We need a pneumatic exoskeleton for the right arm, for our own experiments on muscle control. The subject does a slow task, typically holding 2 kg in the palm with the elbow square, and the device helps or opposes so that chosen muscles work more or less. It should act both ways on elbow bending, forearm turn, wrist bending and sideways wrist movement; the shoulder stays free. With the palm up and the elbow between half bent and square, I'd like steady torques of 3.5, 0.4, 2.3 and 1.8 N m in that order. 30°/s is fast enough. We need to log the force of every actuator, and to change the leverage between sessions with hand tools.

Our subjects are size M: 300 mm from shoulder to elbow, 235 mm on to the wrist, 70 mm more to the middle of the palm, about 100 mm across the upper arm and 75 mm above the wrist. With the air off, each joint must keep its natural range: elbow 0 to 145°, forearm ±80°, wrist ±70° and 20/30° sideways. The subject must always be able to overpower it, and one button must let it go limp. Keep it under 3 kg worn. Compressor, valves, amplifiers and computer stay on the bench: you get 0.4 MPa, 4 mm tube and 24 V. Allow at least 1.5 m of line so people can stand and raise the arm. They handle weights, so cover chest, back and shoulders against knocks.

We'll build about five sets a year in our own workshop, indoors, with outside suppliers where that's sensible. Aim for €6,000 a set in parts and shop work, bench equipment not included.

---

The task sets the scale. A 2 kg weight in the palm acts 235 + 70 = 305 mm from the elbow, so it asks 2 × 9.81 × 0.305 = 6.0 N m, before the weight of the forearm. The brief asks for 3.5 N m steady, so the device takes over part of the load and the subject carries the rest. Four axes must be driven both ways, on a body that is soft and differs from person to person.

**Pulling without a frame**

The obvious layout is a hinged brace with a cuff on each side of the elbow. If its hinge sits 10 mm off the wearer's own axis, the cuffs have to slide 2 × 10 × sin 72.5° = 19 mm over 145° of bend. Forearm turn would also need a ring bearing round a 75 mm forearm. I drop the hinges and let the wearer's bones be the frame. The actuators then only pull between anchors on the upper arm, the forearm and the hand.

A pneumatic cylinder could give the pull: 60 N at 0.4 MPa needs 150 mm², a bore of 14 mm. But it is stiff and straight, and the elbow extensors have to run round the back of the joint. A braided air muscle bends, weighs little and loses its force as it shortens, which suits a device that must yield. I choose a latex tube of 12 x 14 mm in a polyester braid at 35°. Braid theory gives 190 N at the cut length and nothing at 29% contraction. Allowing for the rubber, I reckon with no pull at 25%, and 7 N more for each 1% longer. The force loop holds the two elbow extensors to 85 N each and the other muscles to 60 N. If a muscle is stretched 14% at full pressure, it pulls 7 × 39 = 273 N, so every anchor, tab and plug must hold 275 N. That isn't shown yet: the post's lever on its insert and the grip of the crimp have to be worked out, and both pulled to that load.

Muscles only pull, so the three axes of forearm and wrist need at least four of them. Four oblique muscles do it: two end on the palm and two on the back of the hand, in pairs 30 mm apart. The palm pair bends the wrist, the back pair lifts it, either side pair deviates it, and the diagonals turn the forearm.

At the elbow, an extensor has a lever of about 30 mm, but only 23 mm at the square. At 60 N each, two would give just 2.8 N m there, so the extensors may pull 85 N. One then gives 2.0 N m at the square, and two give 2.8 × 85 / 60 = 4.0 N m. The inner flexor alone gives 60 × 0.059 = 3.5 N m. The outer one has more leverage but runs out of stroke near the square elbow. With both working at about 70° of bend, on 93 and 49 mm, the elbow gets 60 × 0.142 = 8.5 N m. That makes eight muscles.

**Anchors that can be moved**

Leverage is set by where a muscle is hooked, so most anchors sit on four strips of 2.5 mm aluminium 5052, 32 mm wide, with three rows of 4.5 mm holes at 10 mm pitch. Three are rolled hoops. The one above the elbow is bent in four facets and has two lugs, so that each extensor swings in the plane of its own facet. A muscle end is moved with a 7 mm spanner and a hexagon key.

Seven muscles hang at both ends from flat tabs on stainless ball posts. A tab is 2.5 mm thick with an 8 mm eye on a 7.9 mm ball; it turns freely and rocks 25° each way, so the force transducer isn't bent when a muscle changes direction. Each of these muscles has a slim in-line transducer of 12 mm diameter. The outer flexor has an S-beam block between two crossed clevises, on an acetal swivel, and takes its air at the far end. All eight cells are rated 500 N, above the 275 N case.

At each end of a muscle, bladder and braid are pushed onto a barbed aluminium plug and closed by a crimped band 9 mm long. The band's nose closes behind a taper on the plug, so the joint doesn't rely on friction alone.

**Keeping hold of a soft arm**

Any slip of an anchor on the arm wastes stroke, so each strip is screwed to a hard shell drawn tight by straps that don't stretch. The upper-arm frame wraps the outside and back of the arm. The forearm shell cups the elbow to 30 mm above the joint, and the taut extensors ride on that cup instead of on the bone. It also carries a 22 mm horn for the outer palm muscle, whose post faces forward because the muscle swings across the forearm as the palm turns down. Two splints on a knitted wrist guard take the pull at the hand, tied by a strap through the fork of the thumb.

The arm's shells are sewn to a stock padded mesh jacket. Plates on chest and back and caps on the shoulders answer the request for cover against knocks; they carry no muscle pull.

Five sets a year and €6,000 decide the processes. There are nine shell designs and a cover plate. Even at €2,000 a mould, that is €20,000, or over €1,300 a set across three years. So the shells are sintered in PA12, 2.5 mm thick over most of their area. No needle goes through that, so each sewn shell has 1.5 mm stitch holes, mostly at about 10 mm pitch. Screws that enter a shell go into heat-set brass inserts, which sit flush so that strip or post bears on the brass and tightening the screw can't draw it out. Foam is cut flat by laser and curved warm. Plugs, tabs, bands and posts are turned from bar. Jacket, guard, straps, transducers, fittings and hose are bought.

**Lines, assembly and stopping**

Each muscle has one 4 mm tube. Seven transducer leads are tied to their tubes, so that the tube takes a tug; the eighth runs through a clip on the elbow strip. At least 1.4 m of every line lies in a coil before the couplings. Nothing electrical is worn but the passive bridges of the transducers and their leads. On the bench, a dump valve and eight spring-return vent valves drop out when the button cuts the 24 V, and every muscle empties.

The jacket goes on a dress form. Pads and shells are sewn on with their inserts already in, then the strips are screwed down. Muscles are crimped and proofed on the bench and hung whole. A lock nut slides in under the strip's edge, so an anchor can be changed without taking the strip off.

**What it gives, and where it falls short**

- Elbow torque: by calculation 3.5 N m both ways from 45° to 85° of bend, with hardly any margin; to be tested. It works both ways only from 40° to 95°. At exactly 90° I estimate 3.3 N m bending and 4.0 straightening, so bending misses the target at the square, by 6%. The inner flexor needs another hole or length, worked out to give 3.5 N m from 45° to 90°, and its stretch over the full range checked again. The extensors are taut there and lack only leverage, which their limit of 85 N makes up for.
- Forearm 0.4, wrist 2.3 and 1.8 N m: reached by calculation in the palm-up posture, one axis at a time and with hardly any margin; to be tested. They fade to nothing at the ends of fairly small windows. Thumb-up work needs four posts moved.
- 30°/s: on the 93 mm lever a muscle must shorten 49 mm/s; to be tested.
- Holding 2 kg: open. The palm splint's two posts, with their screws, stand 23 mm off the palm, about where the weight would lie. It needs a rest that keeps it clear of posts and muscles.
- Force logging: met, with eight transducers.
- Adjustable leverage: met at the strips, in 10 mm steps. The four anchors on the hand and the one on the horn are fixed; the horn's muscle can be moved to a strip.
- Natural range: to be tested for each joint alone, missed for two together. By calculation each joint alone has it, with at most 14% stretch, but if the outer palm muscle catches on the thumb, it holds back the last 10° of palm-down turn. A thin, smooth cover over the root of the thumb must let it slide past, without stretching it beyond 14%; its shape and its hold on the guard have to be worked out for the whole range of the wrist. With two of the forearm's three axes at their ends together, a muscle would need 18 to 24%, which its braid refuses. Muscles 9% longer (1.24 / 1.14 = 1.09) would reach, but where one now just pulls 60 N it would pull under 15 N, and the palm-up torques would be lost: do your subjects need those postures? Over the last 8° of elbow bend the forearm presses on the biceps cushion; if that stops it short of 145°, the 16 mm cushion must be thinner. No muscle crosses the shoulder, but whether jacket and cap leave it free has to be tried on.
- Overpowering: missed. The elbow's peak is 8.5 N m, with both flexors at their 60 N limit, but that limit rests on the force loop, and there is no mechanical stop or breakaway. Whether the subject overpowers that peak is to be tested, as is how fast the stop button lets it go limp. Each muscle must hang by a link that lets go mechanically a little above its force limit, with a cord to catch it, so slack that even a fully shortened muscle can't pull on the arm; the exact pull is to be set by test. The link takes its length from the muscle, so torques and stretch must be worked out again with it in.
- Mass: estimated at 2.5 kg against 3 kg, without release links, cords, thumb cover and the rest for the weight; to be confirmed by weighing a full set.
- Size M: shells and strips follow the limb sizes given; the fit is to be tested.
- Line length: met, with 1.4 m in the coil and over 0.3 m of run to the arm besides, so over 1.7 m against 1.5 m.
- Knocks: chest, back and shoulders are covered; to be tested.
- Cost: not costed; parts and shop work must be priced against the €6,000 before release. The stock jacket, printing without moulds, and muscles that differ mainly in length all serve it.

The force law of the muscle carries most of these figures, so I'll build and pull one before cutting the other seven.

I haven't yet put the release links, the extensors' 85 N limit (it still has 60 N), the inner flexor's change, the thumb cover or the rest for the weight into the model that follows. All five hold up its release.

design.py (build123d, millimetres) builds the pieces and their assembly, and ends with product, the parts list, where each made piece names the folder of its shop programs. Its other words: bodies: what moves as one, the first standing still; joins: how the copies of a body hold; joints: a tree, each at 0 in the pose drawn; after: joints that move first; cables: drawn only; order: each copy with the way it comes from, and how far; show: about six seconds of the product at work; stands: false if it is held, hung or bolted down; mounted: what a wall, door or bench holds; flexes: a piece that bends as the hinge; hosted: borne by the machine named in part_of; slings: cloth or cord fast to two bodies; part_of: the larger machine; yearly: how many are made in a year; spec: the ratings, loads, sizes and flows of such a product; turn: leaves its place by turning; drives: what moves each axis; tools: tool points with their payload. Part 1 of 3:

FILE: design.py
"""Pneumatic exoskeleton for the right arm: eight air muscles between perforated strips on an armour jacket and a wrist guard."""
import functools
import math
from bisect import bisect
from collections import Counter, namedtuple
from itertools import accumulate

from build123d import *


LOW = (Align.CENTER, Align.CENTER, Align.MIN)
HIGH = (Align.CENTER, Align.CENTER, Align.MAX)
FAR = 1000

# ---------------------------------------------------------------- the wearer's axes
# The wearer faces +x. In each arm frame x is the front (the palm, beyond the forearm), y the body's side, and -z runs to the fingers.
SHOULDER_AT = (0, -196, 690)
UPPER_ARM, FOREARM, PALM = 300, 235, 70
ARM_OUT, ARM_IN, ELBOW_BENT, PALM_TILT, WRIST_BACK = 7, 14, 49, 18, 10
ELBOW_RANGE, TURN_RANGE, BEND_RANGE, DEVIATION_RANGE = 145, 80, 70, (-20, 30)
HANGING = Pos(SHOULDER_AT) * Rot(-ARM_OUT, 0, 0)
UPPER = HANGING * Rot(0, 0, ARM_IN)
FORE = UPPER * Pos(0, 0, -UPPER_ARM) * Rot(0, -ELBOW_BENT, 0)
WRIST = FORE * Rot(0, 0, PALM_TILT) * Pos(0, 0, -FOREARM)
HAND = WRIST * Rot(0, WRIST_BACK, 0)
OTHER_SIDE = Rot(0, 0, 180)

# ---------------------------------------------------------------- jacket
# A stock jacket of flat-cut mesh, with its shoulder and forearm pads, is bought sewn. Its panels are drawn as they lie on the wearer, from seam to seam
CLOTH, TAPE, SHELL = 1, 1.5, 2.5
STITCH_D, STITCH_PITCH, STITCH_EDGE = 1.5, 10, 3.5  # no needle goes through sintered nylon, so each shell has holes for its seam
# Rows: height, back, front, half width
WAIST = (-62, 160, 122, 2.6)
TRUNK_ROWS = ((305, *WAIST), (380, *WAIST), (462, *WAIST), (492, -72, 176, 131, 2.7), (522, -90, 180, 135, 2.8), (570, -108, 166, 136, 2.8), (640, -122, 140, 136, 2.8),
              (700, -128, 116, 136, 2.8), (750, -126, 90, 130, 2.6), (790, -112, 60, 116, 2.4), (815, -92, 48, 92, 2.3), (842, -66, 40, 60, 2.2))
HEM, FRONT_NECK, BACK_NECK, ARMHOLE, YOKE_HEM = 324, 797, 832, 142, 623
CHEST_R, CHEST_APEX, CHEST_LEAN = 210, (134, 0, 620), 20
BACK_R, BACK_APEX, BACK_LEAN = 260, (-118, 0, 700), 8
CHEST = Pos(CHEST_APEX) * Rot(0, -CHEST_LEAN, 0) * Pos(-CHEST_R, 0, 0)
BACK = Pos(BACK_APEX) * Rot(0, 0, 180) * Rot(0, BACK_LEAN, 0) * Pos(-BACK_R, 0, 0)
HEAD_DROP, HEAD_R, CROWN_R, CROWN_RUN, CROWN_RISE = 12, 52, 64, 92, 35
HEAD = HANGING * Pos(0, 0, -HEAD_DROP)
ZIP_W, ZIP_TOP, NECK_VEE, BINDING_W, PIPING_W = 10, 772, 22, 7, 5
BELT_H, BELT_RIBS, BELT_T, RIB_H, RIB_T = 136, 18, 1.5, 4.5, 1.3
BRACE_W, BRACE_T, BRACE_AT, BRACE_TILT, BRACE_HUB = 25, 2, (0, -106, 806), 12, (0, -20, 680)
# The middle line of the right shoulder strap: over the shoulder, down the front, through the armpit and up the back.
BRACE_WAY = ((0, -107, 802), (44, -119, 780), (66, -129, 733), (66, -129, 684), (66, -132, 635), (49, -136, 588), (0, -138, 568), (-48, -134, 590), (-66, -129, 636), (-72, -127, 684), (-69, -122, 738), (-48, -109, 790))
BRACE_SLIDE, BRACE_TAIL, TAIL_CURL = (-26, 0), (66, 5), (60, 42)  # angle from the top of the shoulder and step outward; the radius and arc of the strap's loose end
TRIM_W, CAP_TAPE = 15, 683

# Outlines are corners (along the curve, up, corner radius).
CHEST_PAD_T, PANEL_H, PANEL_EDGE, SLOT_W, SLOT_SLANT = 5, 5, 2.5, 7, 28  # the pad is thin enough to sew through
CHEST_PAD = ((22, 122, 12), (112, 128, 14), (130, 42, 30), (170, 6, 30), (160, -108, 40), (100, -126, 60), (10, -130, 22))
CHEST_PLATE = ((31, 112, 12), (106, 118, 12), (121, 28, 16), (159, 0, 20), (148, -92, 30), (95, -112, 60), (19, -116, 14))
CHEST_PANELS = (((38, 105, 9), (101, 111, 9), (116, 12, 8), (31, -1, 9)),
                ((30, -9, 12), (106, 2, 10), (110, -101, 10), (24, -109, 11)),
                ((111, 3, 8), (130, 11, 8), (152, -3, 12), (142, -86, 20), (115, -98, 8)))
# Rows of slots: first centre, step, count, length.
CHEST_SLOTS = (((78, 89), (1, -20), 4, 46), ((97, 21), (0, 0), 1, 26), ((49, 93), (-1, -21), 5, 15), ((74, -18), (0, 0), 1, 36), ((79, -39), (0, -23), 2, 52),
               ((85, -83), (0, 0), 1, 40), ((43, -39), (-1, -24), 3, 21), ((129, -12), (0, -22), 3, 19))
BACK_PAD_T, BACK_PAD, BACK_LINER = 5, (190, 270, 40), (200, 280, 45)  # two plies, each thin enough to sew through
BACK_MIDDLE, BACK_PLATES, BACK_PITCH, BACK_PLATE, BACK_RIDGE, BACK_SLOT = -62, 4, 62, (160, 58, 16), (56, 42, 10), (50, 13, 32)

SHOULDER_PAD_T, SHOULDER_PAD_DROP, CAP_TURN = 4, 63, 24
CAP, LEFT_CAP = HEAD * Rot(0, 0, CAP_TURN), OTHER_SIDE * HEAD * Rot(0, 0, -CAP_TURN)
CAP_OUTLINE = ((-90, -46, 0), (-34, -54, 26), (-4, -30, 26), (-4, 24, 26), (-38, 68, 0), (-90, 68, 0))
DOME_AT, DOME_LENGTH, DOME_R, DOME_BLEND = (0, -21, 4), 57, 46, 8
CRESCENT = ((-27, 31), (-27, 6), (-41, -10), (-23, 6))
LEFT_SLEEVE = ((50, -45), (50, -200), (46, -300), (44, -380), (34, -520))

# ---------------------------------------------------------------- upper arm; angles go from the front, over the outside, round the back
ARM_R, SLEEVE_TOP, SLEEVE_SEAM, ARM_PAD_T = 50, -45, 69, 4
OVERLOCK, OVERLOCK_H, OVERLOCK_TOP = (34, 38), 0.7, -140  # the sleeve's seam, between two distances from the middle of its front
FRAME_R = ARM_R + ARM_PAD_T
FRAME_TOP, FRAME_BOTTOM, FRAME_ARC, FRAME_CORNER, ARM_PAD_ARC = -75, -258, (70, 242), 10, (68, 240)
# A shield with a rounded border carries the red plate. Behind it the frame swells over the triceps, and is crowned above and between the tapes.
SHIELD, SHIELD_H, SHIELD_EDGE = ((-32, -76, 12), (52, -76, 30), (18, -219, 22), (-31, -219, 22)), 3, 2
SWELL, SWELL_R, SWELL_FALL = Pos(-12, 0, 0), 51.5, ((51.5, -224), (49.5, -233), (43, -242))
BARREL, BARREL_R, BARRELS = Pos(-19, 0, 0), (44, 49), ((-64, -112), (-145, -191))
BEAD_R, BEAD_H, BEAD_LEVELS = 2.5, 1.5, (-142.5, -193.5)
FRAME_VENT, FRAME_VENT_AT = ((0, 16, 1), (-7, -10, 5), (7, -10, 5)), (128, -166)
TRICEPS_T, TRICEPS_LEVELS, TRICEPS_ARC = 8, (-80, -222), (158, 202)
TAPE_W, TAPE_LEVELS, TAPE_ARC, TAPE_LAP, TAPE_ROOT = 25, (-127, -209), (112, 250), 60, 64
RED_T, RED_AT, RED_PLAY, RED_SEAT = 3, 90, 0.3, 1
RED_PLATE = ((-25, -91, 14), (42, -91, 20), (13, -211, 16), (-22, -211, 16))
BICEPS_T, BICEPS_AT, BICEPS_PAD = ARM_PAD_T - TAPE, 14, ((-49, -76, 4), (27, -79, 28), (50, -140, 40), (22, -182, 30), (-49, -202, 4))
CUSHION_T, CUSHION_EDGE, CUSHION = 16, 12, ((-24, -82, 14), (24, -86, 26), (47, -140, 36), (20, -176, 26), (-52, -196, 14))
DIMPLE_D, DIMPLE_PITCH, DIMPLE_GRID, DIMPLE_AT = 5, 5.5, (9, 9), (0, -134)

# ---------------------------------------------------------------- elbow and forearm
ELBOW_CURVE, FOREARM_R, FOREARM_END, ELBOW_END, GUARD_START = 60, 38, -150, -62, -168
ELBOW_RUN = ELBOW_CURVE * math.tan(math.radians(ELBOW_BENT / 2))
TAPER = (ARM_R - FOREARM_R) / (-FOREARM_END - ELBOW_RUN)
FORE_PAD_T, FORE_PAD_TOP, CUP_TOP = 3, 54, 30
FORE_SHELL = ((-70, CUP_TOP, 0), (14, CUP_TOP, 10), (18, 8, 10), (30, -10, 8), (10, -46, 12), (31, -80, 12), (31, FOREARM_END, 12), (-70, FOREARM_END, 0))
CUP_SEAM, SEAM_FROM_SIDE, RIM_R = -56, 6, 1.5
VENT_AT, VENT_STEP, VENTS, VENT_SIZE, VENT_SLANT = (-4, 6), (-9, -15), 3, (24, 7), 60
VENT_PANEL, VENT_PANEL_H = (62, 36, 14), 1.5
# Level in front, slant, the angle of its buckle, and how far back its slots in the shell lie.
Strap = namedtuple("Strap", "level slant angle slot")
STRAP_W, NEAR_STRAP, FAR_STRAP = 32, Strap(-49, 34, 18, 47), Strap(-103, 0, 24, 27)
STRAP_SLOT, STRAP_BAR, STRAP_PLAY = 2.5, 5, 0.5
BUCKLE_W, BUCKLE_BAR = 20, 3

# ---------------------------------------------------------------- wrist guard
GUARD_T, GUARD_END, GUARD_LAP, CUFF_GAP = 3, 15, (150, 250), 2
PALM_HALF, PALM_SIDE, WRIST_BALL, KNUCKLES = 17, 41, 30, -82
GUARD_R = FOREARM_R - GUARD_T
GUARD_ROWS = (*((z, -PALM_HALF, PALM_HALF, PALM_SIDE, 3.5) for z in (-100, -62)), (-46, -18.5, 18.5, 41, 3.2), (-30, -22, 22, 39, 2.6), (-15, -29, 29, 36, 2.2))
THUMB_HOLE, THUMB_SIDE = ((50, 20, 0), (-14, 10, 16), (-24, -30, 20), (-24, -58, 0), (50, -58, 0)), ((-60, 30, 0), (-24, 12, 6), (-13, -10, 16), (-24, -36, 16), (-35, -56, 0), (-60, -56, 0))
GUARD_STRAPS, GUARD_STRAP_W, GUARD_BUCKLE = (-181, -207), 25, -62
HAND_STRAP, HAND_BAR = (-78, -60), 28
SPLINT_WING, SPLINT_END, HAND_SPREAD = HAND_BAR + STRAP_BAR, 9, 15
# A splint: the palm (1) or the back (-1), its middle across the hand, the height and level of its bosses, and the level of its tip. One side of its outline counts from that middle.
Splint = namedtuple("Splint", "face middle boss level tip")
PALM_SPLINT, BACK_SPLINT = Splint(1, 0, 26, -76, -28), Splint(-1, 10, 27, -86, -31)
SPLINT_SIDE, SPLINT_TIP = ((25, -60, 20), (13, -48, 10)), (11, 9)
RIDGE_W, RIDGE, RIDGE_END = 11, ((19, -82), (23, -58)), (22, 8)  # the middle line of the ridge, seen across the hand; its height at the end, short of the tip

# ---------------------------------------------------------------- anchor strips
STRIP_W, STRIP_T, STRIP_BEND, STRIP_CORNER, STRIP_END, PITCH, STRIP_HOLE = 32, 2.5, 2.5, 6, 9, 10, 4.5
# The elbow strip is bent in facets. A facet: the way it faces (0 outward, 90 back, 180 toward the body), its inner distance from the arm's axis, the place of its first column of holes, and their number.
# A strip: limb, level, facets, and screws as (facet, column, row).
Facet, Strip = namedtuple("Facet", "angle apothem first count"), namedtuple("Strip", "limb level facets screws")
ELBOW_STRIP = Strip(UPPER, -246, (Facet(0, 64, -35, 6), *(Facet(angle, 64, -15, 4) for angle in (45, 90, 135))), ((0, -5, 0), (2, -5, 10), (3, 5, 0)))
# Each extensor hangs from a lug under a slanting facet, in whose plane it swings to the side of the cup as the elbow bends
LUGS, LUG_R = ((1, 15, -20), (3, -15, -20)), 6
# The others are rolled. A hoop: limb, centre, fall toward the back, inner radius, the ways that its two straight legs face, its first and last column of holes, and screws as (column, row).
# Columns count along the strip from where the outer leg meets the arc.
Hoop = namedtuple("Hoop", "limb centre tilt radius arc first last screws")
TOP_STRIP = Hoop(UPPER, (-10, 0, -95), 12, 65, (0, 145), -30, 170, ((-20, 10), (40, 0), (100, 10), (140, 10)))
NEAR_STRIP = Hoop(FORE, (0, -1, -79), 7, 59, (0, 180), -30, 230, ((0, -10), (90, 0), (190, -10)))
FAR_STRIP = Hoop(FORE, (0, -1, -131), 11, 50, (9, 145), -50, 130, ((-20, 0), (20, 10), (70, 10), (120, 10)))
STRIPS = (TOP_STRIP, ELBOW_STRIP, NEAR_STRIP, FAR_STRIP)
BOSS_D, BOSS_ROOT, BOSS_H = 12.5, 28, 15
# The outer palm muscle swings across the forearm as the palm turns down, so its post faces the front, on a horn of the shell behind the far strip
HORN, HORN_L = Pos(34, -49, -125) * Rot(0, 90, 0), 22
INSERT_D, INSERT_L, INSERT_KNURL, INSERT_LEAD = 5.6, 5.7, 6.3, 0.4  # M4 heat-set inserts, drawn at the size of their hole, into whose wall the knurl melts

# ---------------------------------------------------------------- air muscle and force transducer
BLADDER_BORE, BLADDER_D, BRAID_D, BRAID_ANGLE = 12, 14, 16, 35
PLUG_D, PLUG_EYE, PLUG_TAIL, PLUG_CHAMFER, HOLE = 14.5, 11, 6, 2.5, 4.2
# From the middle of a plug's eye, or from the face behind its stud: to its shoulder, to its port, and to the end of its flats.
Plug = namedtuple("Plug", "shoulder port flats")
END_PLUG, TAB_PLUG, FEED_PLUG, STUD_PLUG = Plug(12, None, 11), Plug(8.5, None, 7), Plug(17.5, 12, 7), Plug(10.5, 5, None)
TAB_T, TAB_EYE, BALL_D, BALL_NECK, BALL_TOP, BALL_FOOT = 2.5, 8, 7.9, 6.4, 3.6, 10  # a tab turns on its ball, and rocks up to 25 degrees each way
BALL_H, TALL_BALL_H, FLANGE = 8, 13, (9.4, 0.8)
AIRWAY, LOCK_PLAY, LOCK, BRAID_TAIL = 2.5, 0.5, 1, 1  # the band's nose is closed on a back taper, whose step stops the braid; the braid's melted end lies behind the teeth
# Root diameter, length, teeth and their height. The braid runs on past the bladder over the collar, where the band pinches it to 0.55 mm, metal on metal
Barb = namedtuple("Barb", "root length teeth height")
COLLAR, BARB, BARB_FALL, BARB_NOSE = Barb(13.7, 2.4, 2, 0.4), Barb(12.5, 4.6, 2, 0.25), 0.6, 11.4
PORT_SEAT, PORT_D, PORT_PITCH, PORT_DRILL, PORT_TAP, PORT_DEPTH = 10, 5, 0.8, 4.2, 4.7, 7  # M5 port for a push-in fitting
BAND_D, BAND_BORE, BAND_L, BELL = 18, 15.6, LOCK + BRAID_TAIL + COLLAR.length + BARB.length, (0.4, 1.2)
BAND_SLIP, BAND_LEAD = 17, 0.3  # the bore before crimping; braid and bladder are 16.8 across on the barb
CLEVIS_T, CLEVIS_W, CLEVIS_PIN, CLEVIS_BEND, CLEVIS_CORNER = 1.5, 18, 14, 1.5, 4
WAVE_ROOM, WAVE = 0.7, (9, 4.3, 0.5)  # a wave washer beside each eye takes up the 0.2 by which the bends may stray
CLEVIS_GAP = PLUG_EYE + WAVE_ROOM
CLEVIS_SPAN = CLEVIS_GAP + 2 * CLEVIS_T
PIN_D, PIN_HEAD, PIN_PLAY, PIN_TAIL, GROOVE, CLIP = 3.95, (7, 1.5), 0.5, 1.5, (3.2, 0.65), (7, 0.6)  # for an E-clip, DIN 6799 3.2
BLOCK, BLOCK_SLOT, BLOCK_COVER, BLOCK_STUD = (16, 22, 16), (1.5, 17, 4.5), (6, 0.4), 6  # the S-beam transducer: thickness, width and length; width, depth and place of its slots
PIN_AT = 2 * CLEVIS_PIN + BLOCK[2]
CELL_D, CELL_L, CELL_TAP, CELL_GLAND = 12, 15, 6.5, (4.5, 4)  # the slim in-line transducers of the other seven muscles
CELL_AT, CELL_NECK, CELL_FLATS, STUD_L, RELIEF = 9.5, 8, 7.5, 5.4, (3, 1.4)
STUD_D, STUD_PITCH, NUT_FLATS, WASHER = 4, 0.7, 7, (9, 4.3, 0.8)
FOOT_D, FOOT_H, POST_H, POST_NECK, JOURNAL_D, JOURNAL_L = 12, 1.5, 12.5, 10, 6.9, 8.4
SWIVEL_T, SWIVEL_BORE, SWIVEL_PIN, SWIVEL_TAIL, SWIVEL_CORNER = 8, 7, 7.5, 4, 1
EDGE, FITTING_H, FITTING_THREAD, ELBOW_FITTING_H = 0.3, 14, 3.5, 10
# From a plug's shoulder.
BRAID_FROM = LOCK_PLAY + LOCK
HOSE_FROM = BRAID_FROM + BRAID_TAIL + COLLAR.length
PLUG_TIP = HOSE_FROM + BARB.length
HOSE_STRAIGHT = PLUG_TIP + 2
TUBE_D, LEAD_D = 4, 2.5
TAG, TAG_T, TIE_W, TIE_T, P_CLIP_W, P_CLIP_T, P_CLIP_AT = 16, 0.5, 20, 1, 9, 0.8, 6.5
COUPLING_D, COUPLING_L, COUPLING_PCD, M8_PLUG, M8_PITCH = 44, 50, 26, (10, 32), 13
COIL_AT, COIL_R, COIL_PITCH, COIL_LENGTH, COIL_RISE, COUPLING_AT = (-200, -340), 60, 7.5, 1400, 7, -440  # the tether's spare length lies coiled on the floor
COIL_SIDE = COIL_AT[1] - COIL_R - 3.5 * COIL_PITCH
COUPLING = Pos(COUPLING_AT, COIL_SIDE, COUPLING_D / 2) * Rot(0, -90, 0)
SENSOR_PLUGS = [Pos(COUPLING_AT, COIL_SIDE + COUPLING_D / 2 + M8_PITCH * (8 - k), M8_PLUG[0] / 2) * Rot(0, -90, 0) for k in range(8)]

# ---------------------------------------------------------------- the wearer, a prop that ends at neck and thighs
HIP_ROWS = ((125, -10, 84, 80, 2.6), (165, -66, 124, 128, 2.6), (220, -92, 142, 143, 2.6), (280, -82, 154, 134, 2.6), (HEM, -66, 164, 126, 2.6))
THIGH_ROWS, THIGH_AT = ((0, -64, 66, 60, 2), (90, -76, 78, 68, 2), (170, -86, 84, 71, 2), (230, -70, 70, 56, 2)), (40, 74)
EASE, ELBOW_BALL, ELBOW_NECK = 3, 42, (36, 62)
NECK_ROWS = ((790, -62, 48, 52, 2), (840, -60, 52, 48, 2), (880, -54, 58, 47, 2))
PALM_ROWS = ((-94, -10, 10, 35, 3), *((z, -PALM_HALF, PALM_HALF, PALM_SIDE, 3.5) for z in (-80, -62)), (-44, -18, 18, 40, 3.2), (-28, -21, 21, 29, 2.4), (-12, -18, 18, 20, 2))
FINGERS = ((-29, 10, 26, 42), (-9, 10, 29, 44), (10, 9.5, 27, 41), (28, 8.5, 22, 35))  # across the hand, radius, first bone, the rest
FINGER_CURL = (8, 62)
THUMB = (((4, -20, -12), 19), ((24, -44, -40), 11.5), ((34, -46, -68), 9.5))


# ================================================================ shapes that several pieces are cut from

def even(rows, step=18):
    """Rows at even steps, on curves that pass through the given ones and never overshoot them."""
    gaps = [b[0] - a[0] for a, b in zip(rows, rows[1:])]
    rates = [[(v - u) / h for u, v in zip(a, b)] for a, b, h in zip(rows, rows[1:], gaps)]
    slopes = [rates[0], *([2 * p * q / (p + q) if p * q > 0 else 0 for p, q in zip(a, b)] for a, b in zip(rates, rates[1:])), rates[-1]]
    count, out = max(round(sum(gaps) / step), 12), []
    for i in range(count + 1):
        z = rows[0][0] + sum(gaps) * i / count
        k = min(bisect([r[0] for r in rows], z) - 1, len(gaps) - 1)
        t, h = (z - rows[k][0]) / gaps[k], gaps[k]
        out.append([(1 + 2 * t) * (1 - t) ** 2 * a + t * (1 - t) ** 2 * h * p + t * t * (3 - 2 * t) * b + t * t * (t - 1) * h * q for a, b, p, q in zip(rows[k], rows[k + 1], slopes[k], slopes[k + 1])])
    return out


def girth(z, back, front, half, full, middle=0, count=32):
    """Evenly spaced points round one row, from the middle of its back; back and front count from x = middle, where it is widest."""
    fine = []
    for k in range(361):
        c, s = -math.cos(math.radians(k)), -math.sin(math.radians(k))
        r = (abs(c) ** full + abs(s) ** full) ** (-1 / full)
        fine.append(Vector(middle + r * c * (front if c > 0 else -back), r * s * half, z))
    run = [0, *accumulate((b - a).length for a, b in zip(fine, fine[1:]))]
    spots = [(bisect(run, s := run[-1] * k / count) - 1, s) for k in range(count)]
    return [fine[i] + (fine[i + 1] - fine[i]) * ((s - run[i]) / (run[i + 1] - run[i])) for i, s in spots]


def grown(ring, below, above, grow):
    """The closed curve that lies grow outside the surface through three rings, at the height of the middle one."""
    points = []
    for k, p in enumerate(ring):
        out = (ring[(k + 1) % len(ring)] - ring[k - 1]).cross(above[k] - below[k]).normalized()
        points.append(p + Vector(out.X, out.Y, 0) * (grow / (1 - out.Z ** 2)))
    return Wire([Edge.make_spline(points, periodic=True, parameters=list(range(len(ring) + 1)))])


@functools.cache
def hull(rows, grow=0):
    """A smooth solid along z through rows, grown all round by a thickness."""
    rings = [girth(*row) for row in even(rows)]
    return Solid.make_loft([grown(ring, rings[max(i - 1, 0)], rings[min(i + 1, len(rings) - 1)], grow) for i, ring in enumerate(rings)])


def block(x=(-FAR, FAR), y=(-FAR, FAR), z=(-FAR, FAR)):
    return Solid.make_box(x[1] - x[0], y[1] - y[0], z[1] - z[0], Plane((x[0], y[0], z[0])))


def drum(radius):
    """A long cylinder about z, with its seam at -x."""
    return Solid.make_cylinder(radius, 2 * FAR, Plane((0, 0, -FAR), x_dir=(-1, 0, 0), z_dir=(0, 0, 1)))


def capsule(start, end, r0, r1):
    """Two balls and the cone that touches both."""
    start, end = Vector(start), Vector(end)
    run = (end - start).length
    lean = math.degrees(math.asin((r1 - r0) / run))
    with BuildPart() as solid:
        with BuildSketch(Plane.XZ):
            with BuildLine():
                a = CenterArc((0, 0), r0, -90, 90 - lean)
                b = CenterArc((0, run), r1, -lean, 90 + lean)
                Line(a @ 1, b @ 0)
                Line(b @ 1, a @ 0)
            make_face()
        revolve(axis=Axis.Z)
    way = (end - start).normalized()
    return Plane(start, x_dir=way.cross(Vector(1, 0, 0)), z_dir=way).location * solid.part


def outline(corners):
    """A flat face through corners (x, y, radius)."""
    with BuildSketch() as flat:
        with BuildLine():
            Polyline([c[:2] for c in corners], close=True)
        make_face()
        for x, y, radius in corners:
            if radius:
                fillet(flat.vertices().sort_by_distance((x, y, 0))[0], radius)
    return flat.face()


def oblong(width, height, radius):
    return tuple((x * width / 2, y * height / 2, radius) for x, y in ((-1, -1), (1, -1), (1, 1), (-1, 1)))


def inset(corners, by):
    """The corners of an outline that lies further in."""
    points = [Vector(c[:2]) for c in corners]
    turn = math.copysign(1, sum(a.cross(b).Z for a, b in zip(points, points[1:] + points[:1])))
    out = []
    for before, p, after, corner in zip(points[-1:] + points, points, points[1:] + points[:1], corners):
        n0, n1 = (Vector(-d.Y, d.X).normalized() * turn for d in (p - before, after - p))
        q = p + (n0 + n1) * (by / (1 + n0.dot(n1)))
        out.append((q.X, q.Y, max(corner[2] - by, 0)))
    return out


def seam(corners, pitch=STITCH_PITCH):
    """Evenly spaced points just inside an outline."""
    line = outline(inset(corners, STITCH_EDGE)).outer_wire()
    count = round(line.length / pitch)
    return line.positions([k / count for k in range(count)])


def seam_on(form, corners):
    """Places for stitch holes on a form, just inside an outline that is seen along x."""
    places = []
    for p in seam(corners, 1):
        for point, normal in form.find_intersection_points(Axis((-FAR, p.X, p.Y), (1, 0, 0))):
            if all((point - other.position).length > STITCH_PITCH - 1 for other in places):
                places.append(Plane(point, z_dir=normal).location)
    return places


def curved(corners, inner, outer, laid):
    """An outline bent round the z axis at the radius laid, facing +x, between two radii; its edges are square to it."""
    edges = outline(corners).outer_wire().order_edges()
    near = 0.9 * inner * math.cos(max(abs(c[0]) for c in corners) / laid)
    ends = [Wire([Edge.make_spline([Vector(x, x * math.tan(p.X / laid), p.Y) for p in e.positions([k / 6 for k in range(7)])], parameters=list(range(7))) for e in edges]) for x in (near, outer + 1)]
    with BuildPart() as patch:
        add(Solid.make_loft(ends, ruled=True))
        add(drum(outer), mode=Mode.INTERSECT)
        add(drum(inner), mode=Mode.SUBTRACT)
    return patch.part


def on_drum(radius, along, up, laid=None):
    """A place on a cylinder about z: its z points outward, x along the curve, y up."""
    return Rot(0, 0, math.degrees(along / (laid or radius))) * Pos(radius, 0, up) * Plane.YZ.location


def sector(inner, thickness, levels, arc=(0, 360)):
    """Part of a tube about z, between two angles."""
    with BuildPart() as tube:
        with BuildSketch(Plane.XZ):
            with Locations((inner, min(levels))):
                Rectangle(thickness, max(levels) - min(levels), align=Align.MIN)
        revolve(axis=Axis.Z, revolution_arc=arc[1] - arc[0])
    return Rot(0, 0, -arc[1]) * tube.part


def slanted_tube(outer, thickness, level, cut):
    """A tube about z from a square end at level to a slanting one on the plane cut."""
    with BuildPart() as middle:
        add(drum(outer - thickness / 2))
        split(bisect_by=Plane.XY.offset(level), keep=Keep.BOTTOM if level > cut.origin.Z else Keep.TOP)
        split(bisect_by=cut, keep=Keep.TOP if level > cut.origin.Z else Keep.BOTTOM)
    with BuildPart() as tube:
        thicken(middle.faces().filter_by(GeomType.CYLINDER)[0], amount=thickness / 2, both=True)
    return tube.part


def layer(form, inner, outer, within):
    """What lies between two thicknesses over a form, inside a trimming solid."""
    with BuildPart() as skin:
        add(form(outer))
        add(within, mode=Mode.INTERSECT)
        add(form(inner), mode=Mode.SUBTRACT)
    return skin.part


def crown(grow):
    """The slope of the right shoulder, from the head of the sleeve toward the neck."""
    rise = math.radians(CROWN_RISE)
    return capsule(HEAD.position, HEAD.position + Vector(0, math.cos(rise), math.sin(rise)) * CROWN_RUN, HEAD_R + grow, CROWN_R + grow)


@functools.cache
def trunk_form(grow):
    with BuildPart() as form:
        add(hull(TRUNK_ROWS, grow))
        add(CHEST * (drum(CHEST_R + grow) + block(x=(-FAR, CHEST_R / 2))), mode=Mode.INTERSECT)
        add(BACK * drum(BACK_R + grow), mode=Mode.INTERSECT)
        add([crown(grow), OTHER_SIDE * crown(grow)])
    return form.part


@functools.cache
def shoulder_form(grow):
    with BuildPart() as form:
        add(crown(grow))
        add(HEAD * Solid.make_cylinder(ARM_R + grow, 120, Plane((0, 0, -120), x_dir=(0, 1, 0), z_dir=(0, 0, 1))))
    return form.part


def cap_form(grow):
    """The shoulder's cloth, in the frame of its pad and cap."""
    return CAP.inverse() * shoulder_form(CLOTH + grow)


@functools.cache
def elbow_form(grow):
    """The outside of the sleeve from the upper arm to the end of the forearm, in the forearm's frame."""
    past = 20
    with BuildPart() as form:
        with Locations((0, 0, -ELBOW_RUN)):
            Cone(FOREARM_R - TAPER * past + grow, ARM_R + grow, past - FOREARM_END - ELBOW_RUN, align=HIGH)
        with BuildSketch(Pos(0, 0, -ELBOW_RUN) * OTHER_SIDE):
            Circle(ARM_R + grow)
        revolve(axis=Axis((ELBOW_CURVE, 0, -ELBOW_RUN), (0, 1, 0)), revolution_arc=ELBOW_BENT)
        with Locations(Rot(0, ELBOW_BENT, 0) * Pos(0, 0, ELBOW_RUN)):
            Cylinder(ARM_R + grow, 160, align=LOW)
    return form.part


@functools.cache
def left_arm_form(grow):
    with BuildPart() as form:
        with BuildSketch(Plane.XZ):
            with BuildLine():
                side = Spline([(r + grow, z) for r, z in LEFT_SLEEVE], tangents=((0, -1), (-0.06, -1)))
                Polyline(side @ 1, (0, LEFT_SLEEVE[-1][1]), (0, LEFT_SLEEVE[0][1]), side @ 0)
            make_face()
        revolve(axis=Axis.Z)
    return form.part


def mirrored(part, plane=Plane.XZ):
    with BuildPart() as other:
        add(part.mirror(plane))
    return other.part


# ================================================================ jacket

def neck_vee(wider=0):
    """What lies inside the V of the neck, above the zip."""
    return Pos(0, ZIP_W / 2, ZIP_TOP) * Rot(-NECK_VEE, 0, 0) * block(y=(-FAR, wider))


@functools.cache
def make_left_front():
    with BuildPart() as panel:
        add(layer(trunk_form, 0, CLOTH, block((0, FAR), (ZIP_W / 2, ARMHOLE), (HEM, FRONT_NECK))))
        add(neck_vee(), mode=Mode.SUBTRACT)
    return panel.part


def make_right_front():
    return mirrored(make_left_front())


def make_back_panel():
    with BuildPart() as panel:
        add(layer(trunk_form, 0, CLOTH, block((-FAR, 0), (-ARMHOLE, ARMHOLE), (HEM, BACK_NECK))))
    return panel.part


def make_zip():
    with BuildPart() as zipper:
        add(layer(trunk_form, 0, CLOTH + TAPE, block((0, FAR), (-ZIP_W / 2, ZIP_W / 2), (HEM, ZIP_TOP))))
        add(layer(trunk_form, CLOTH, CLOTH + 2 * TAPE, block((0, FAR), z=(HEM - 1, HEM + BELT_H))), mode=Mode.SUBTRACT)
        top = zipper.faces().sort_by(Axis.Z)[-1].center()
        with BuildSketch(Plane(top + Vector(5, 0, -7), x_dir=(0, 1, 0), z_dir=(4, 0, 3))):
            Trapezoid(ZIP_W - 2, 12, 95)
        extrude(amount=3.5)
    return zipper.part


@functools.cache
def make_left_binding():
    with BuildPart() as binding:
        add(block((0, FAR), (ZIP_W / 2, 88), (ZIP_TOP, FRONT_NECK)))
        add([neck_vee(), block(z=(0, FRONT_NECK - BINDING_W)) - neck_vee(BINDING_W)], mode=Mode.SUBTRACT)
        add(trunk_form(CLOTH + TAPE), mode=Mode.INTERSECT)
        add(trunk_form(CLOTH), mode=Mode.SUBTRACT)
    return binding.part


def make_right_binding():
    return mirrored(make_left_binding())


def make_waist_belt():
    """Elastic webbing with woven ribs."""
    ring, above = girth(0, *WAIST), girth(1, *WAIST)
    inside, web, rib = (grown(ring, ring, above, CLOTH + t) for t in (0, BELT_T, BELT_T + RIB_T))
    gap = BELT_H / BELT_RIBS - RIB_H
    levels = [0, *(k * BELT_H / BELT_RIBS + gap / 2 + up for k in range(BELT_RIBS) for up in (0, RIB_H)), BELT_H]
    rims = [Pos(0, 0, z) * (web, rib)[k % 2] for k, pair in enumerate(zip(levels, levels[1:])) for z in pair]
    rims = [inside, *rims, Pos(0, 0, BELT_H) * inside, inside]
    with BuildPart() as belt:
        add(Solid(Shell([Face.make_surface_from_curves(a.edge(), b.edge()) for a, b in zip(rims, rims[1:])])).fix())
    return belt.part


BRACE = Pos(BRACE_AT) * Rot(-BRACE_TILT, 0, 0)


def brace_cone(aside):
    """The cone from inside the chest through one edge of the right shoulder strap."""
    rays = [Vector(p) - Vector(BRACE_HUB) for p in BRACE_WAY]
    rays = [ray + (after - before).cross(ray).normalized() * aside for before, ray, after in zip(rays[-1:] + rays, rays, rays[1:] + rays[:1])]
    ends = [Wire([Edge.make_spline([Vector(BRACE_HUB) - ray * (reach / ray.Y) for ray in rays], periodic=True, parameters=list(range(len(rays) + 1)))]) for reach in (ARMHOLE / 3, ARMHOLE + BRACE_HUB[1])]
    return Solid.make_loft(ends, ruled=True)


@functools.cache
def on_brace(angle, outward):
    """A place on the right shoulder strap: z outward, x along the strap toward the front."""
    ray = BRACE * Pos(0, -outward, SHOULDER_AT[2] - BRACE_AT[2]) * Rot(0, angle, 0)
    point, normal = trunk_form(CLOTH + BRACE_T).find_intersection_points(Axis(ray.position, way(ray)))[-1]
    return Plane(point, x_dir=Vector(way(BRACE, 0, 1, 0)).cross(normal), z_dir=normal).location


@functools.cache
def make_right_brace():
    radius, arc = TAIL_CURL
    with BuildPart() as brace:
        add(layer(trunk_form, CLOTH, CLOTH + BRACE_T, brace_cone(-BRACE_W / 2) - brace_cone(BRACE_W / 2)))
        add(on_brace(*BRACE_SLIDE) * tape_eye(BRACE_W))
        add(on_brace(*BRACE_TAIL) * Rot(0, 20, 0) * Pos(0, 0, radius + TAPE / 4) * Rot(-90, 0, 0) * Rot(0, 0, 90 + arc) * sector(radius, TAPE, (2 - BRACE_W / 2, BRACE_W / 2 - 2), (0, arc)))
    return brace.part


def make_left_brace():
    return mirrored(make_right_brace())


def brace_slides():
    right = Plane(on_brace(*BRACE_SLIDE))
    origin, along, out = (Vector(v.X, -v.Y, v.Z) for v in (right.origin, right.x_dir, right.z_dir))
    return [right.location, Plane(origin, x_dir=along, z_dir=out).location]


CHEST_PAD_R = CHEST_R + CLOTH
CHEST_LAID = CHEST_PAD_R + CHEST_PAD_T / 2
BACK_LINER_R = BACK_R + CLOTH
BACK_PAD_R = BACK_LINER_R + BACK_PAD_T
BACK_LAID = BACK_PAD_R + BACK_PAD_T / 2


@functools.cache
def make_left_chest_pad():
    with BuildPart() as pad:
        add(curved(CHEST_PAD, CHEST_PAD_R, CHEST_PAD_R + CHEST_PAD_T, CHEST_LAID))
    return pad.part


def make_right_chest_pad():
    return mirrored(make_left_chest_pad())


@functools.cache
def make_left_chest_piping():
    """The tape that binds the edge of a chest pad."""
    top = CHEST_PAD_R + CHEST_PAD_T
    with BuildPart() as piping:
        add(curved(CHEST_PAD, top, top + TAPE, CHEST_LAID))
        add(curved(inset(CHEST_PAD, PIPING_W), top - 1, top + TAPE + 1, CHEST_LAID), mode=Mode.SUBTRACT)
    return piping.part


def make_right_chest_piping():
    return mirrored(make_left_chest_piping())


@functools.cache
def make_left_chest_plate():
    inner = CHEST_PAD_R + CHEST_PAD_T
    top = inner + SHELL + PANEL_H
    with BuildPart() as plate:
        add(curved(CHEST_PLATE, inner, inner + SHELL, CHEST_LAID))
        for corners in CHEST_PANELS:
            panel = curved(corners, inner + 1, top, CHEST_LAID)
            add(panel.fillet(PANEL_EDGE, panel.faces().filter_by(GeomType.CYLINDER).sort_by(Axis.X)[-1].edges()))
            add(curved(inset(corners, SHELL + 1), inner - 1, top - SHELL, CHEST_LAID), mode=Mode.SUBTRACT)
        for (along, up), (d_along, d_up), count, length in CHEST_SLOTS:
            with BuildSketch(*[on_drum(top + 1, along + k * d_along, up + k * d_up, CHEST_LAID) for k in range(count)]):
                SlotOverall(length, SLOT_W, rotation=SLOT_SLANT)
            extrude(amount=-3 * PANEL_H, mode=Mode.SUBTRACT)
        with Locations([on_drum(inner + SHELL / 2, p.X, p.Y, CHEST_LAID) for p in seam(CHEST_PLATE)]):
            Cylinder(STITCH_D / 2, 2 * SHELL, mode=Mode.SUBTRACT)
    return plate.part


def make_right_chest_plate():
    return mirrored(make_left_chest_plate())


def make_back_liner():
    with BuildPart() as liner:
        add(curved(oblong(*BACK_LINER), BACK_LINER_R, BACK_PAD_R, BACK_LINER_R + BACK_PAD_T / 2))
    return liner.part


def make_back_pad():
    with BuildPart() as pad:
        add(curved(oblong(*BACK_PAD), BACK_PAD_R, BACK_PAD_R + BACK_PAD_T, BACK_LAID))
    return pad.part


def make_back_plate():
    inner = BACK_PAD_R + BACK_PAD_T
    top = inner + SHELL + PANEL_H
    width, height, radius = BACK_RIDGE
    with BuildPart() as plate:
        with BuildSketch(Plane.YZ.offset(top)):
            RectangleRounded(width, height, radius)
        extrude(amount=-3 * PANEL_H)
        fillet(plate.edges().group_by(Axis.X)[-1], PANEL_EDGE)
        add(drum(inner + 1), mode=Mode.SUBTRACT)
        add(curved(oblong(*BACK_PLATE), inner, inner + SHELL, BACK_LAID))
        with BuildSketch(Plane.YZ.offset(top - SHELL)):
            RectangleRounded(width - 2 * SHELL, height - 2 * SHELL, radius - SHELL)
        extrude(amount=-3 * PANEL_H, mode=Mode.SUBTRACT)
        with BuildSketch(*[on_drum(top, side * BACK_SLOT[0], row * BACK_SLOT[1]) for side in (-1, 1) for row in (-1, 0, 1)]):
            SlotOverall(BACK_SLOT[2], SLOT_W)
        extrude(amount=-3 * PANEL_H, mode=Mode.SUBTRACT)
        with Locations([on_drum(inner + SHELL / 2, p.X, p.Y, BACK_LAID) for p in seam(oblong(*BACK_PLATE))]):
            Cylinder(STITCH_D / 2, 2 * SHELL, mode=Mode.SUBTRACT)
    return plate.part


# ================================================================ shoulders

@functools.cache
def make_front_yoke():
    """The front half of the right sleeve's head; turned round, it is the rear half of the left one."""
    with BuildPart() as yoke:
        add(layer(shoulder_form, 0, CLOTH, block((0, FAR), (-FAR, -ARMHOLE), (YOKE_HEM, FAR))))
    return yoke.part


def make_rear_yoke():
    return mirrored(make_front_yoke(), Plane.YZ)


def yoke_tape(within):
    """Tape on the right yoke, from the armhole to the shoulder pad."""
    with BuildPart() as tape:
        add(layer(shoulder_form, CLOTH, CLOTH + TAPE, within & block(y=(-FAR, -ARMHOLE)) & CAP * block(y=(0, FAR))))
    return tape.part


@functools.cache
def make_right_seam_tape():
    return yoke_tape(block((-TRIM_W / 2, TRIM_W / 2), z=(SHOULDER_AT[2], FAR)))


def make_left_seam_tape():
    return mirrored(make_right_seam_tape())


@functools.cache
def make_right_cap_tape():
    return yoke_tape(block((0, FAR), z=(CAP_TAPE, CAP_TAPE + TRIM_W)))


def make_left_cap_tape():
    return mirrored(make_right_cap_tape())


@functools.cache
def make_right_shoulder_pad():
    with BuildPart() as pad:
        add(layer(cap_form, 0, SHOULDER_PAD_T, block(y=(-FAR, 0), z=(-SHOULDER_PAD_DROP, FAR))))
    return pad.part


def make_left_shoulder_pad():
    return mirrored(make_right_shoulder_pad(), Plane.YZ)


def dome(grow):
    with BuildPart() as bulge:
        with BuildSketch():
            Ellipse(DOME_LENGTH + grow, DOME_R + grow)
            split(bisect_by=Plane.XZ, keep=Keep.BOTTOM)
        revolve(axis=Axis.X)
    return Pos(DOME_AT) * bulge.part


@functools.cache
def make_right_shoulder_cap():
    with BuildPart() as cap:
        add([cap_form(SHOULDER_PAD_T + SHELL), dome(0)])
        fillet(cap.faces().filter_by(GeomType.REVOLUTION).edges().filter_by(GeomType.BSPLINE), DOME_BLEND)
        with BuildSketch(Plane.YZ):
            add(outline(CAP_OUTLINE))
        extrude(amount=100, both=True, mode=Mode.INTERSECT)
        add([cap_form(SHOULDER_PAD_T), dome(-SHELL)], mode=Mode.SUBTRACT)
        with BuildSketch(Plane.YZ):
            with BuildLine():
                ThreePointArc(*CRESCENT[:3])
                ThreePointArc(CRESCENT[2], CRESCENT[3], CRESCENT[0])
            make_face()
        extrude(amount=100, both=True, mode=Mode.SUBTRACT)
        with Locations(seam_on(cap_form(SHOULDER_PAD_T + SHELL / 2), CAP_OUTLINE)):
            Cylinder(STITCH_D / 2, 4 * SHELL, mode=Mode.SUBTRACT)
    return cap.part


def make_left_shoulder_cap():
    return mirrored(make_right_shoulder_cap(), Plane.YZ)


def make_left_sleeve():
    with BuildPart() as half:
        add(layer(left_arm_form, -CLOTH, 0, block(x=(0, FAR))))
    return half.part


# ================================================================ anchor strips

def on_facet(side, column, depth):
    """A place across the arm, depth outside the inner face of a facet: x points outward."""
    return Rot(0, 0, -90 - side.angle) * Pos(side.apothem + depth, -column)


def facet(strip, k, column=0, row=0):
    """A place on a strip's outer face, in its limb's frame: z points outward and x toward the fingers."""
    return Pos(0, 0, strip.level + row) * on_facet(strip.facets[k], column, STRIP_T) * Rot(0, 90, 0)


def columns(side):
    return [side.first + PITCH * i for i in range(side.count)]


def corner(side, other, depth=0):
    """Where along a facet it meets its neighbour."""
    turn = math.radians(other.angle - side.angle)
    return (other.apothem + depth - (side.apothem + depth) * math.cos(turn)) / math.sin(turn)


def round_ends(bar):
    """The four corners of a strip."""
    return [e for e in bar.edges().filter_by(GeomType.LINE) if abs(e.length - STRIP_T) < 0.01]


def lug_outline(row):
    """A lug round its hole, blended into the strip's lower edge; x points away from the strip."""
    drop = -row - STRIP_W / 2
    with BuildSketch() as lug:
        with BuildLine():
            blends = [CenterArc((0, side * (LUG_R + drop)), drop, 180, side * 90) for side in (-1, 1)]
            CenterArc((0, 0), LUG_R, -90, 180)
            Line(blends[0] @ 0, blends[1] @ 0)
        make_face()
    return lug.face()


def make_elbow_strip():
    strip = ELBOW_STRIP
    first, last = strip.facets[0], strip.facets[-1]

    def side(depth):
        """One face of the strip, seen along the arm."""
        stops = [(first, first.first - STRIP_END), *((a, corner(a, b, depth)) for a, b in zip(strip.facets, strip.facets[1:])), (last, columns(last)[-1] + STRIP_END)]
        return [on_facet(*stop, depth).position for stop in stops]

    with BuildPart() as part:
        with BuildSketch(Plane.XY.offset(strip.level)):
            with BuildLine():
                FilletPolyline(side(0), radius=STRIP_BEND)
                FilletPolyline(side(STRIP_T), radius=STRIP_BEND + STRIP_T)
                for end in (0, -1):
                    Line(side(0)[end], side(STRIP_T)[end])
            make_face()
        extrude(amount=STRIP_W / 2, both=True)
        fillet(round_ends(part), STRIP_CORNER)
        for lug in LUGS:
            with BuildSketch(facet(strip, *lug)):
                add(lug_outline(lug[-1]))
            extrude(amount=-STRIP_T)
        grid = [(k, u, row) for k, flat in enumerate(strip.facets) for u in columns(flat) for row in (-PITCH, 0, PITCH)]
        with Locations([facet(strip, *hole) for hole in (*grid, *LUGS)]):
            Cylinder(STRIP_HOLE / 2, 3 * STRIP_T, mode=Mode.SUBTRACT)
    return part.part


def hoop_plane(strip):
    return Pos(strip.centre) * Rot(0, -strip.tilt, 0)


def rolled_length(strip):
    return math.radians(strip.arc[1] - strip.arc[0]) * (strip.radius + STRIP_T / 2)


def on_hoop(strip, column, depth):
    """A place in a hoop's plane, depth outside its inner face: x points outward."""
    rolled = min(max(column, 0), rolled_length(strip))
    return Rot(0, 0, -90 - strip.arc[0] - math.degrees(rolled / (strip.radius + STRIP_T / 2))) * Pos(strip.radius + depth, rolled - column)


def hoop(strip, column, row):
    """A place on a hoop's outer face, in its limb's frame: z points outward and x toward the fingers."""
    return hoop_plane(strip) * Pos(0, 0, row) * on_hoop(strip, column, STRIP_T) * Rot(0, 90, 0)


def on_strip(strip, *hole):
    return (hoop if isinstance(strip, Hoop) else facet)(strip, *hole)


def hollow(strip, hole, width):
    """How far the curve of a hoop holds a flat face off the middle of a hole."""
    return width ** 2 / 8 / strip.radius if isinstance(strip, Hoop) and 0 <= hole[0] <= rolled_length(strip) else 0


@functools.cache
def plain_hoop(strip):
    length = rolled_length(strip)
    sides = [[on_hoop(strip, column, depth).position for column in (strip.first - STRIP_END, 0, length / 2, length, strip.last + STRIP_END)] for depth in (0, STRIP_T)]
    with BuildPart() as bar:
        with BuildSketch(hoop_plane(strip)):
            with BuildLine():
                for side in sides:
                    Line(side[:2])
                    ThreePointArc(side[1:4])
                    Line(side[3:])
                for end in (0, -1):
                    Line(sides[0][end], sides[1][end])
            make_face()
        extrude(amount=STRIP_W / 2, both=True)
    return bar.part


def rolled_strip(strip):
    with BuildPart() as part:
        add(plain_hoop(strip))
        fillet(round_ends(part), STRIP_CORNER)
        with Locations([hoop(strip, column, row) for column in range(strip.first, strip.last + 1, PITCH) for row in (-PITCH, 0, PITCH)]):
            Cylinder(STRIP_HOLE / 2, 3 * STRIP_T, mode=Mode.SUBTRACT)
    return part.part


def make_top_strip():
    return rolled_strip(TOP_STRIP)


def make_near_strip():
    return rolled_strip(NEAR_STRIP)


def make_far_strip():
    return rolled_strip(FAR_STRIP)


def boss_tops(*strips):
    return [on_strip(strip, *screw) * Pos(0, 0, -STRIP_T) for strip in strips for screw in strip.screws]


def bosses(*strips):
    """Low, flared seats under the screws of strips; their tops follow a hoop's curve."""
    with BuildPart() as seats:
        with Locations([top * Pos(0, 0, EDGE * isinstance(strip, Hoop)) for strip in strips for top in boss_tops(strip)]):
            Cone(BOSS_ROOT / 2, BOSS_D / 2, BOSS_H, align=HIGH)
        add([plain_hoop(strip) for strip in strips if isinstance(strip, Hoop)], mode=Mode.SUBTRACT)
    return seats.part


def insert_hole():
    """The hole for a heat-set insert, with its lead-in; it runs down from z = 0."""
    with BuildPart() as hole:
        Cylinder(INSERT_D / 2, BOSS_H, align=HIGH)
        Cone(INSERT_D / 2, INSERT_D / 2 + INSERT_LEAD, INSERT_LEAD, align=HIGH)
        Cylinder(INSERT_D / 2 + INSERT_LEAD, EDGE, align=LOW)
    return hole.part


# ================================================================ upper arm

SLEEVE_CUT = Plane(UPPER.inverse() * FORE * Pos(0, 0, SLEEVE_SEAM))
BICEPS_R = ARM_R + TAPE
BICEPS_LAID = BICEPS_R + BICEPS_T / 2
CUSHION_R = BICEPS_R + BICEPS_T
FRAME_OUT = FRAME_R + SHELL
RED_R = FRAME_OUT + RED_SEAT

def make_upper_sleeve():
    with BuildPart() as sleeve:
        add(slanted_tube(ARM_R, CLOTH, SLEEVE_TOP, SLEEVE_CUT))
        add(slanted_tube(ARM_R + OVERLOCK_H, CLOTH, OVERLOCK_TOP, SLEEVE_CUT) & block((0, FAR), OVERLOCK))
    return sleeve.part


def make_arm_pad():
    with BuildPart() as pad:
        add(sector(ARM_R, ARM_PAD_T, (FRAME_TOP, FRAME_BOTTOM), ARM_PAD_ARC))
    return pad.part


def make_triceps_pad():
    """It fills the frame's swelling, which squeezes it a little."""
    with BuildPart() as pad:
        add(sector(FRAME_R, TRICEPS_T, TRICEPS_LEVELS, TRICEPS_ARC))
    return pad.part


def make_arm_strap():
    """Its root is sewn through the biceps pad and the frame, under the red plate. It is drawn round the front of the arm and closes on the frame's upper tape."""
    end, across = FRAME_ARC[1] - 360, (-TAPE_W / 2, TAPE_W / 2)
    fold = end + math.degrees(TAPE / ARM_R)
    with BuildPart() as strap:
        add(sector(ARM_R, ARM_R, across, (end - TAPE_LAP, end)))
        add(SWELL * drum(SWELL_R + TAPE), mode=Mode.SUBTRACT)
        add(sector(ARM_R, ARM_R, across, (end, fold)))
        add(SWELL * drum(SWELL_R + 2 * TAPE), mode=Mode.INTERSECT)
        add(sector(ARM_R, TAPE, across, (end, ARM_PAD_ARC[0])))
    return strap.part


def make_frame_tape():
    with BuildPart() as tape:
        add(sector(SWELL_R, TAPE, (-TAPE_W / 2, TAPE_W / 2), TAPE_ARC))
    return tape.part


def make_biceps_pad():
    with BuildPart() as pad:
        add(curved(BICEPS_PAD, BICEPS_R, BICEPS_R + BICEPS_T, BICEPS_LAID))
    return pad.part


def make_biceps_cushion():
    """The jacket's own moulded cushion. Its outer edge lies against the frame's border."""
    flat = outline(inset(CUSHION, CUSHION_EDGE - DIMPLE_D / 4))
    dimples = [p for place in HexLocations(DIMPLE_PITCH, *DIMPLE_GRID).local_locations if flat.is_inside(p := place.position + Vector(DIMPLE_AT))]
    with BuildPart() as cushion:
        add(curved(CUSHION, CUSHION_R, CUSHION_R + CUSHION_T, RED_R))
        fillet(cushion.faces().filter_by(GeomType.CYLINDER).sort_by(Axis.X)[-1].edges(), CUSHION_EDGE)
        with Locations([on_drum(CUSHION_R + CUSHION_T, p.X, p.Y, RED_R) for p in dimples]):
            Cone(DIMPLE_D / 4, 3 * DIMPLE_D / 4, DIMPLE_D, mode=Mode.SUBTRACT)
    return cushion.part


def frame_stitches():
    """The seams down both sides of the swelling, which also take the ends of the tapes, and the one that holds the strap's root."""
    sides = [SWELL * Rot(0, 0, -angle) * on_drum(SWELL_R, side * STITCH_EDGE, level) for angle, side in zip(TAPE_ARC, (-1, 1))
             for level in range(TAPE_LEVELS[0] + STITCH_PITCH, TAPE_LEVELS[1] - STITCH_PITCH, -STITCH_PITCH)]
    return sides + [Rot(0, 0, -TAPE_ROOT) * on_drum(RED_R, p.position.X, TAPE_LEVELS[0] + p.position.Y) for p in GridLocations(4, 6, 2, 4).local_locations]


def frame_form(grow):
    """The outside of the arm frame, before it is trimmed."""
    waist, crest = (radius + grow for radius in BARREL_R)
    with BuildPart() as form:
        with BuildSketch(SWELL * Plane.XZ.location):
            with BuildLine():
                fall = ThreePointArc([(radius + grow, level) for radius, level in SWELL_FALL])
                Polyline(fall @ 1, (0, SWELL_FALL[-1][1]), (0, 0), (SWELL_R + grow, 0), fall @ 0)
            make_face()
        revolve(axis=Axis.Z.located(SWELL))
        with BuildSketch(BARREL * Plane.XZ.location):
            for top, bottom in BARRELS:
                with BuildLine():
                    arc = ThreePointArc((waist, top), (crest, (top + bottom) / 2), (waist, bottom))
                    Polyline(arc @ 1, (0, bottom), (0, top), arc @ 0)
                make_face()
        revolve(axis=Axis.Z.located(BARREL))
        add(OTHER_SIDE * drum(FRAME_OUT + grow))
    return form.part


def make_arm_frame():
    side = Rot(0, 0, -RED_AT)
    with BuildPart() as wrap:
        add(sector(ARM_R / 2, ARM_R, (FRAME_TOP, FRAME_BOTTOM), FRAME_ARC))
        fillet(wrap.edges().filter_by(GeomType.LINE).filter_by(Plane.XY), FRAME_CORNER)
    with BuildPart() as shield:
        add(curved(SHIELD, ARM_R, FRAME_OUT + SHIELD_H, RED_R))
        fillet(shield.faces().filter_by(GeomType.CYLINDER).sort_by(Axis.X)[-1].edges(), SHIELD_EDGE)
    with BuildPart() as frame:
        add(frame_form(0))
        with Locations([SWELL * Pos(0, 0, level) for level in BEAD_LEVELS]):
            Torus(SWELL_R + BEAD_H - BEAD_R, BEAD_R)
        add(wrap.part, mode=Mode.INTERSECT)
        add(side * shield.part)
        add(bosses(TOP_STRIP, ELBOW_STRIP) & wrap.part)
        add(frame_form(-SHELL), mode=Mode.SUBTRACT)
        add(side * curved(inset(RED_PLATE, -RED_PLAY), RED_R, RED_R + 2 * RED_T, RED_R), mode=Mode.SUBTRACT)
        with BuildSketch(*[SWELL * Rot(0, 0, way_round * FRAME_VENT_AT[0]) * on_drum(SWELL_R, 0, FRAME_VENT_AT[1]) for way_round in (-1, 1)]):
            add(outline(FRAME_VENT))
        extrude(amount=3 * SHELL, both=True, mode=Mode.SUBTRACT)
        with Locations(boss_tops(TOP_STRIP, ELBOW_STRIP)):
            add(insert_hole(), mode=Mode.SUBTRACT)
        with Locations(frame_stitches()):
            Cylinder(STITCH_D / 2, 3 * SHELL, mode=Mode.SUBTRACT)
    return frame.part


def make_red_plate():
    with BuildPart() as plate:
        add(curved(RED_PLATE, RED_R, RED_R + RED_T, RED_R))
        fillet(plate.faces().filter_by(GeomType.CYLINDER).sort_by(Axis.X)[-1].edges(), RED_T / 2)
        add(curved(inset(RED_PLATE, 6), RED_R + RED_T - 0.8, RED_R + RED_T + 1, RED_R), mode=Mode.SUBTRACT)
    return plate.part


# ================================================================ elbow and forearm

@functools.cache
def make_outer_elbow_sleeve():
    with BuildPart() as half:
        add(layer(elbow_form, -CLOTH, 0, block(y=(-FAR, 0), z=(ELBOW_END, SLEEVE_SEAM))))
    return half.part


def make_inner_elbow_sleeve():
    with BuildPart() as half:
        add(mirrored(make_outer_elbow_sleeve()))
        add(layer(elbow_form, OVERLOCK_H - CLOTH, OVERLOCK_H, block((0, FAR), OVERLOCK, (ELBOW_END, SLEEVE_SEAM))))
    return half.part


def make_forearm_sleeve():
    with BuildPart() as half:
        add(layer(elbow_form, -CLOTH, 0, block(y=(-FAR, 0), z=(FOREARM_END, ELBOW_END))))
    return half.part


def make_forearm_pad():
    """The sleeve's own pad. It is sewn to the shell and the forearm's sleeve only; its tongue lies free over the point of the elbow, and bends and slides as the joint moves."""
    with BuildPart() as pad:
        add(layer(elbow_form, 0, FORE_PAD_T, block(x=(-FAR, 0), z=(FOREARM_END, FORE_PAD_TOP))))
    return pad.part


def forearm_radius(level):
    return FOREARM_R + TAPER * (level - FOREARM_END)


def cup_form(grow):
    """The inside of the forearm shell."""
    return elbow_form(FORE_PAD_T + grow)


def along_strap(strap, start, end, wider=0):
    """The room across a forearm strap, between two distances from the rear wall of its slots."""
    half = STRAP_W / 2 * math.cos(math.radians(strap.slant)) + wider
    return Pos(forearm_radius(strap.level) + FORE_PAD_T, 0, strap.level) * Rot(0, strap.slant, 0) * block((start - strap.slot, end - strap.slot), z=(-half, half))


def shell_stitches(tops):
    """The seam through shell and pad, round the shell's lower part."""
    first, last = (-math.radians(a) * ARM_R for a in (90 + SEAM_FROM_SIDE, 270 - SEAM_FROM_SIDE))
    places = [on_drum(forearm_radius(p.Y) + FORE_PAD_T + SHELL, p.X, p.Y, ARM_R) for p in seam(((first, CUP_SEAM, 6), (last, CUP_SEAM, 6), (last, FOREARM_END, 6), (first, FOREARM_END, 6)))]
    return [place for place in places if all((place.position - top.position).length > BOSS_H for top in tops)]


def horn():
    """Its flat side lies against the far strip's outer leg, which is screwed to its root."""
    with BuildPart() as boss:
        with Locations(HORN):
            Cone(BOSS_ROOT / 2, BOSS_D / 2, HORN_L, align=HIGH)
        split(bisect_by=Plane(boss_tops(FAR_STRIP)[0]), keep=Keep.BOTTOM)
    return boss.part
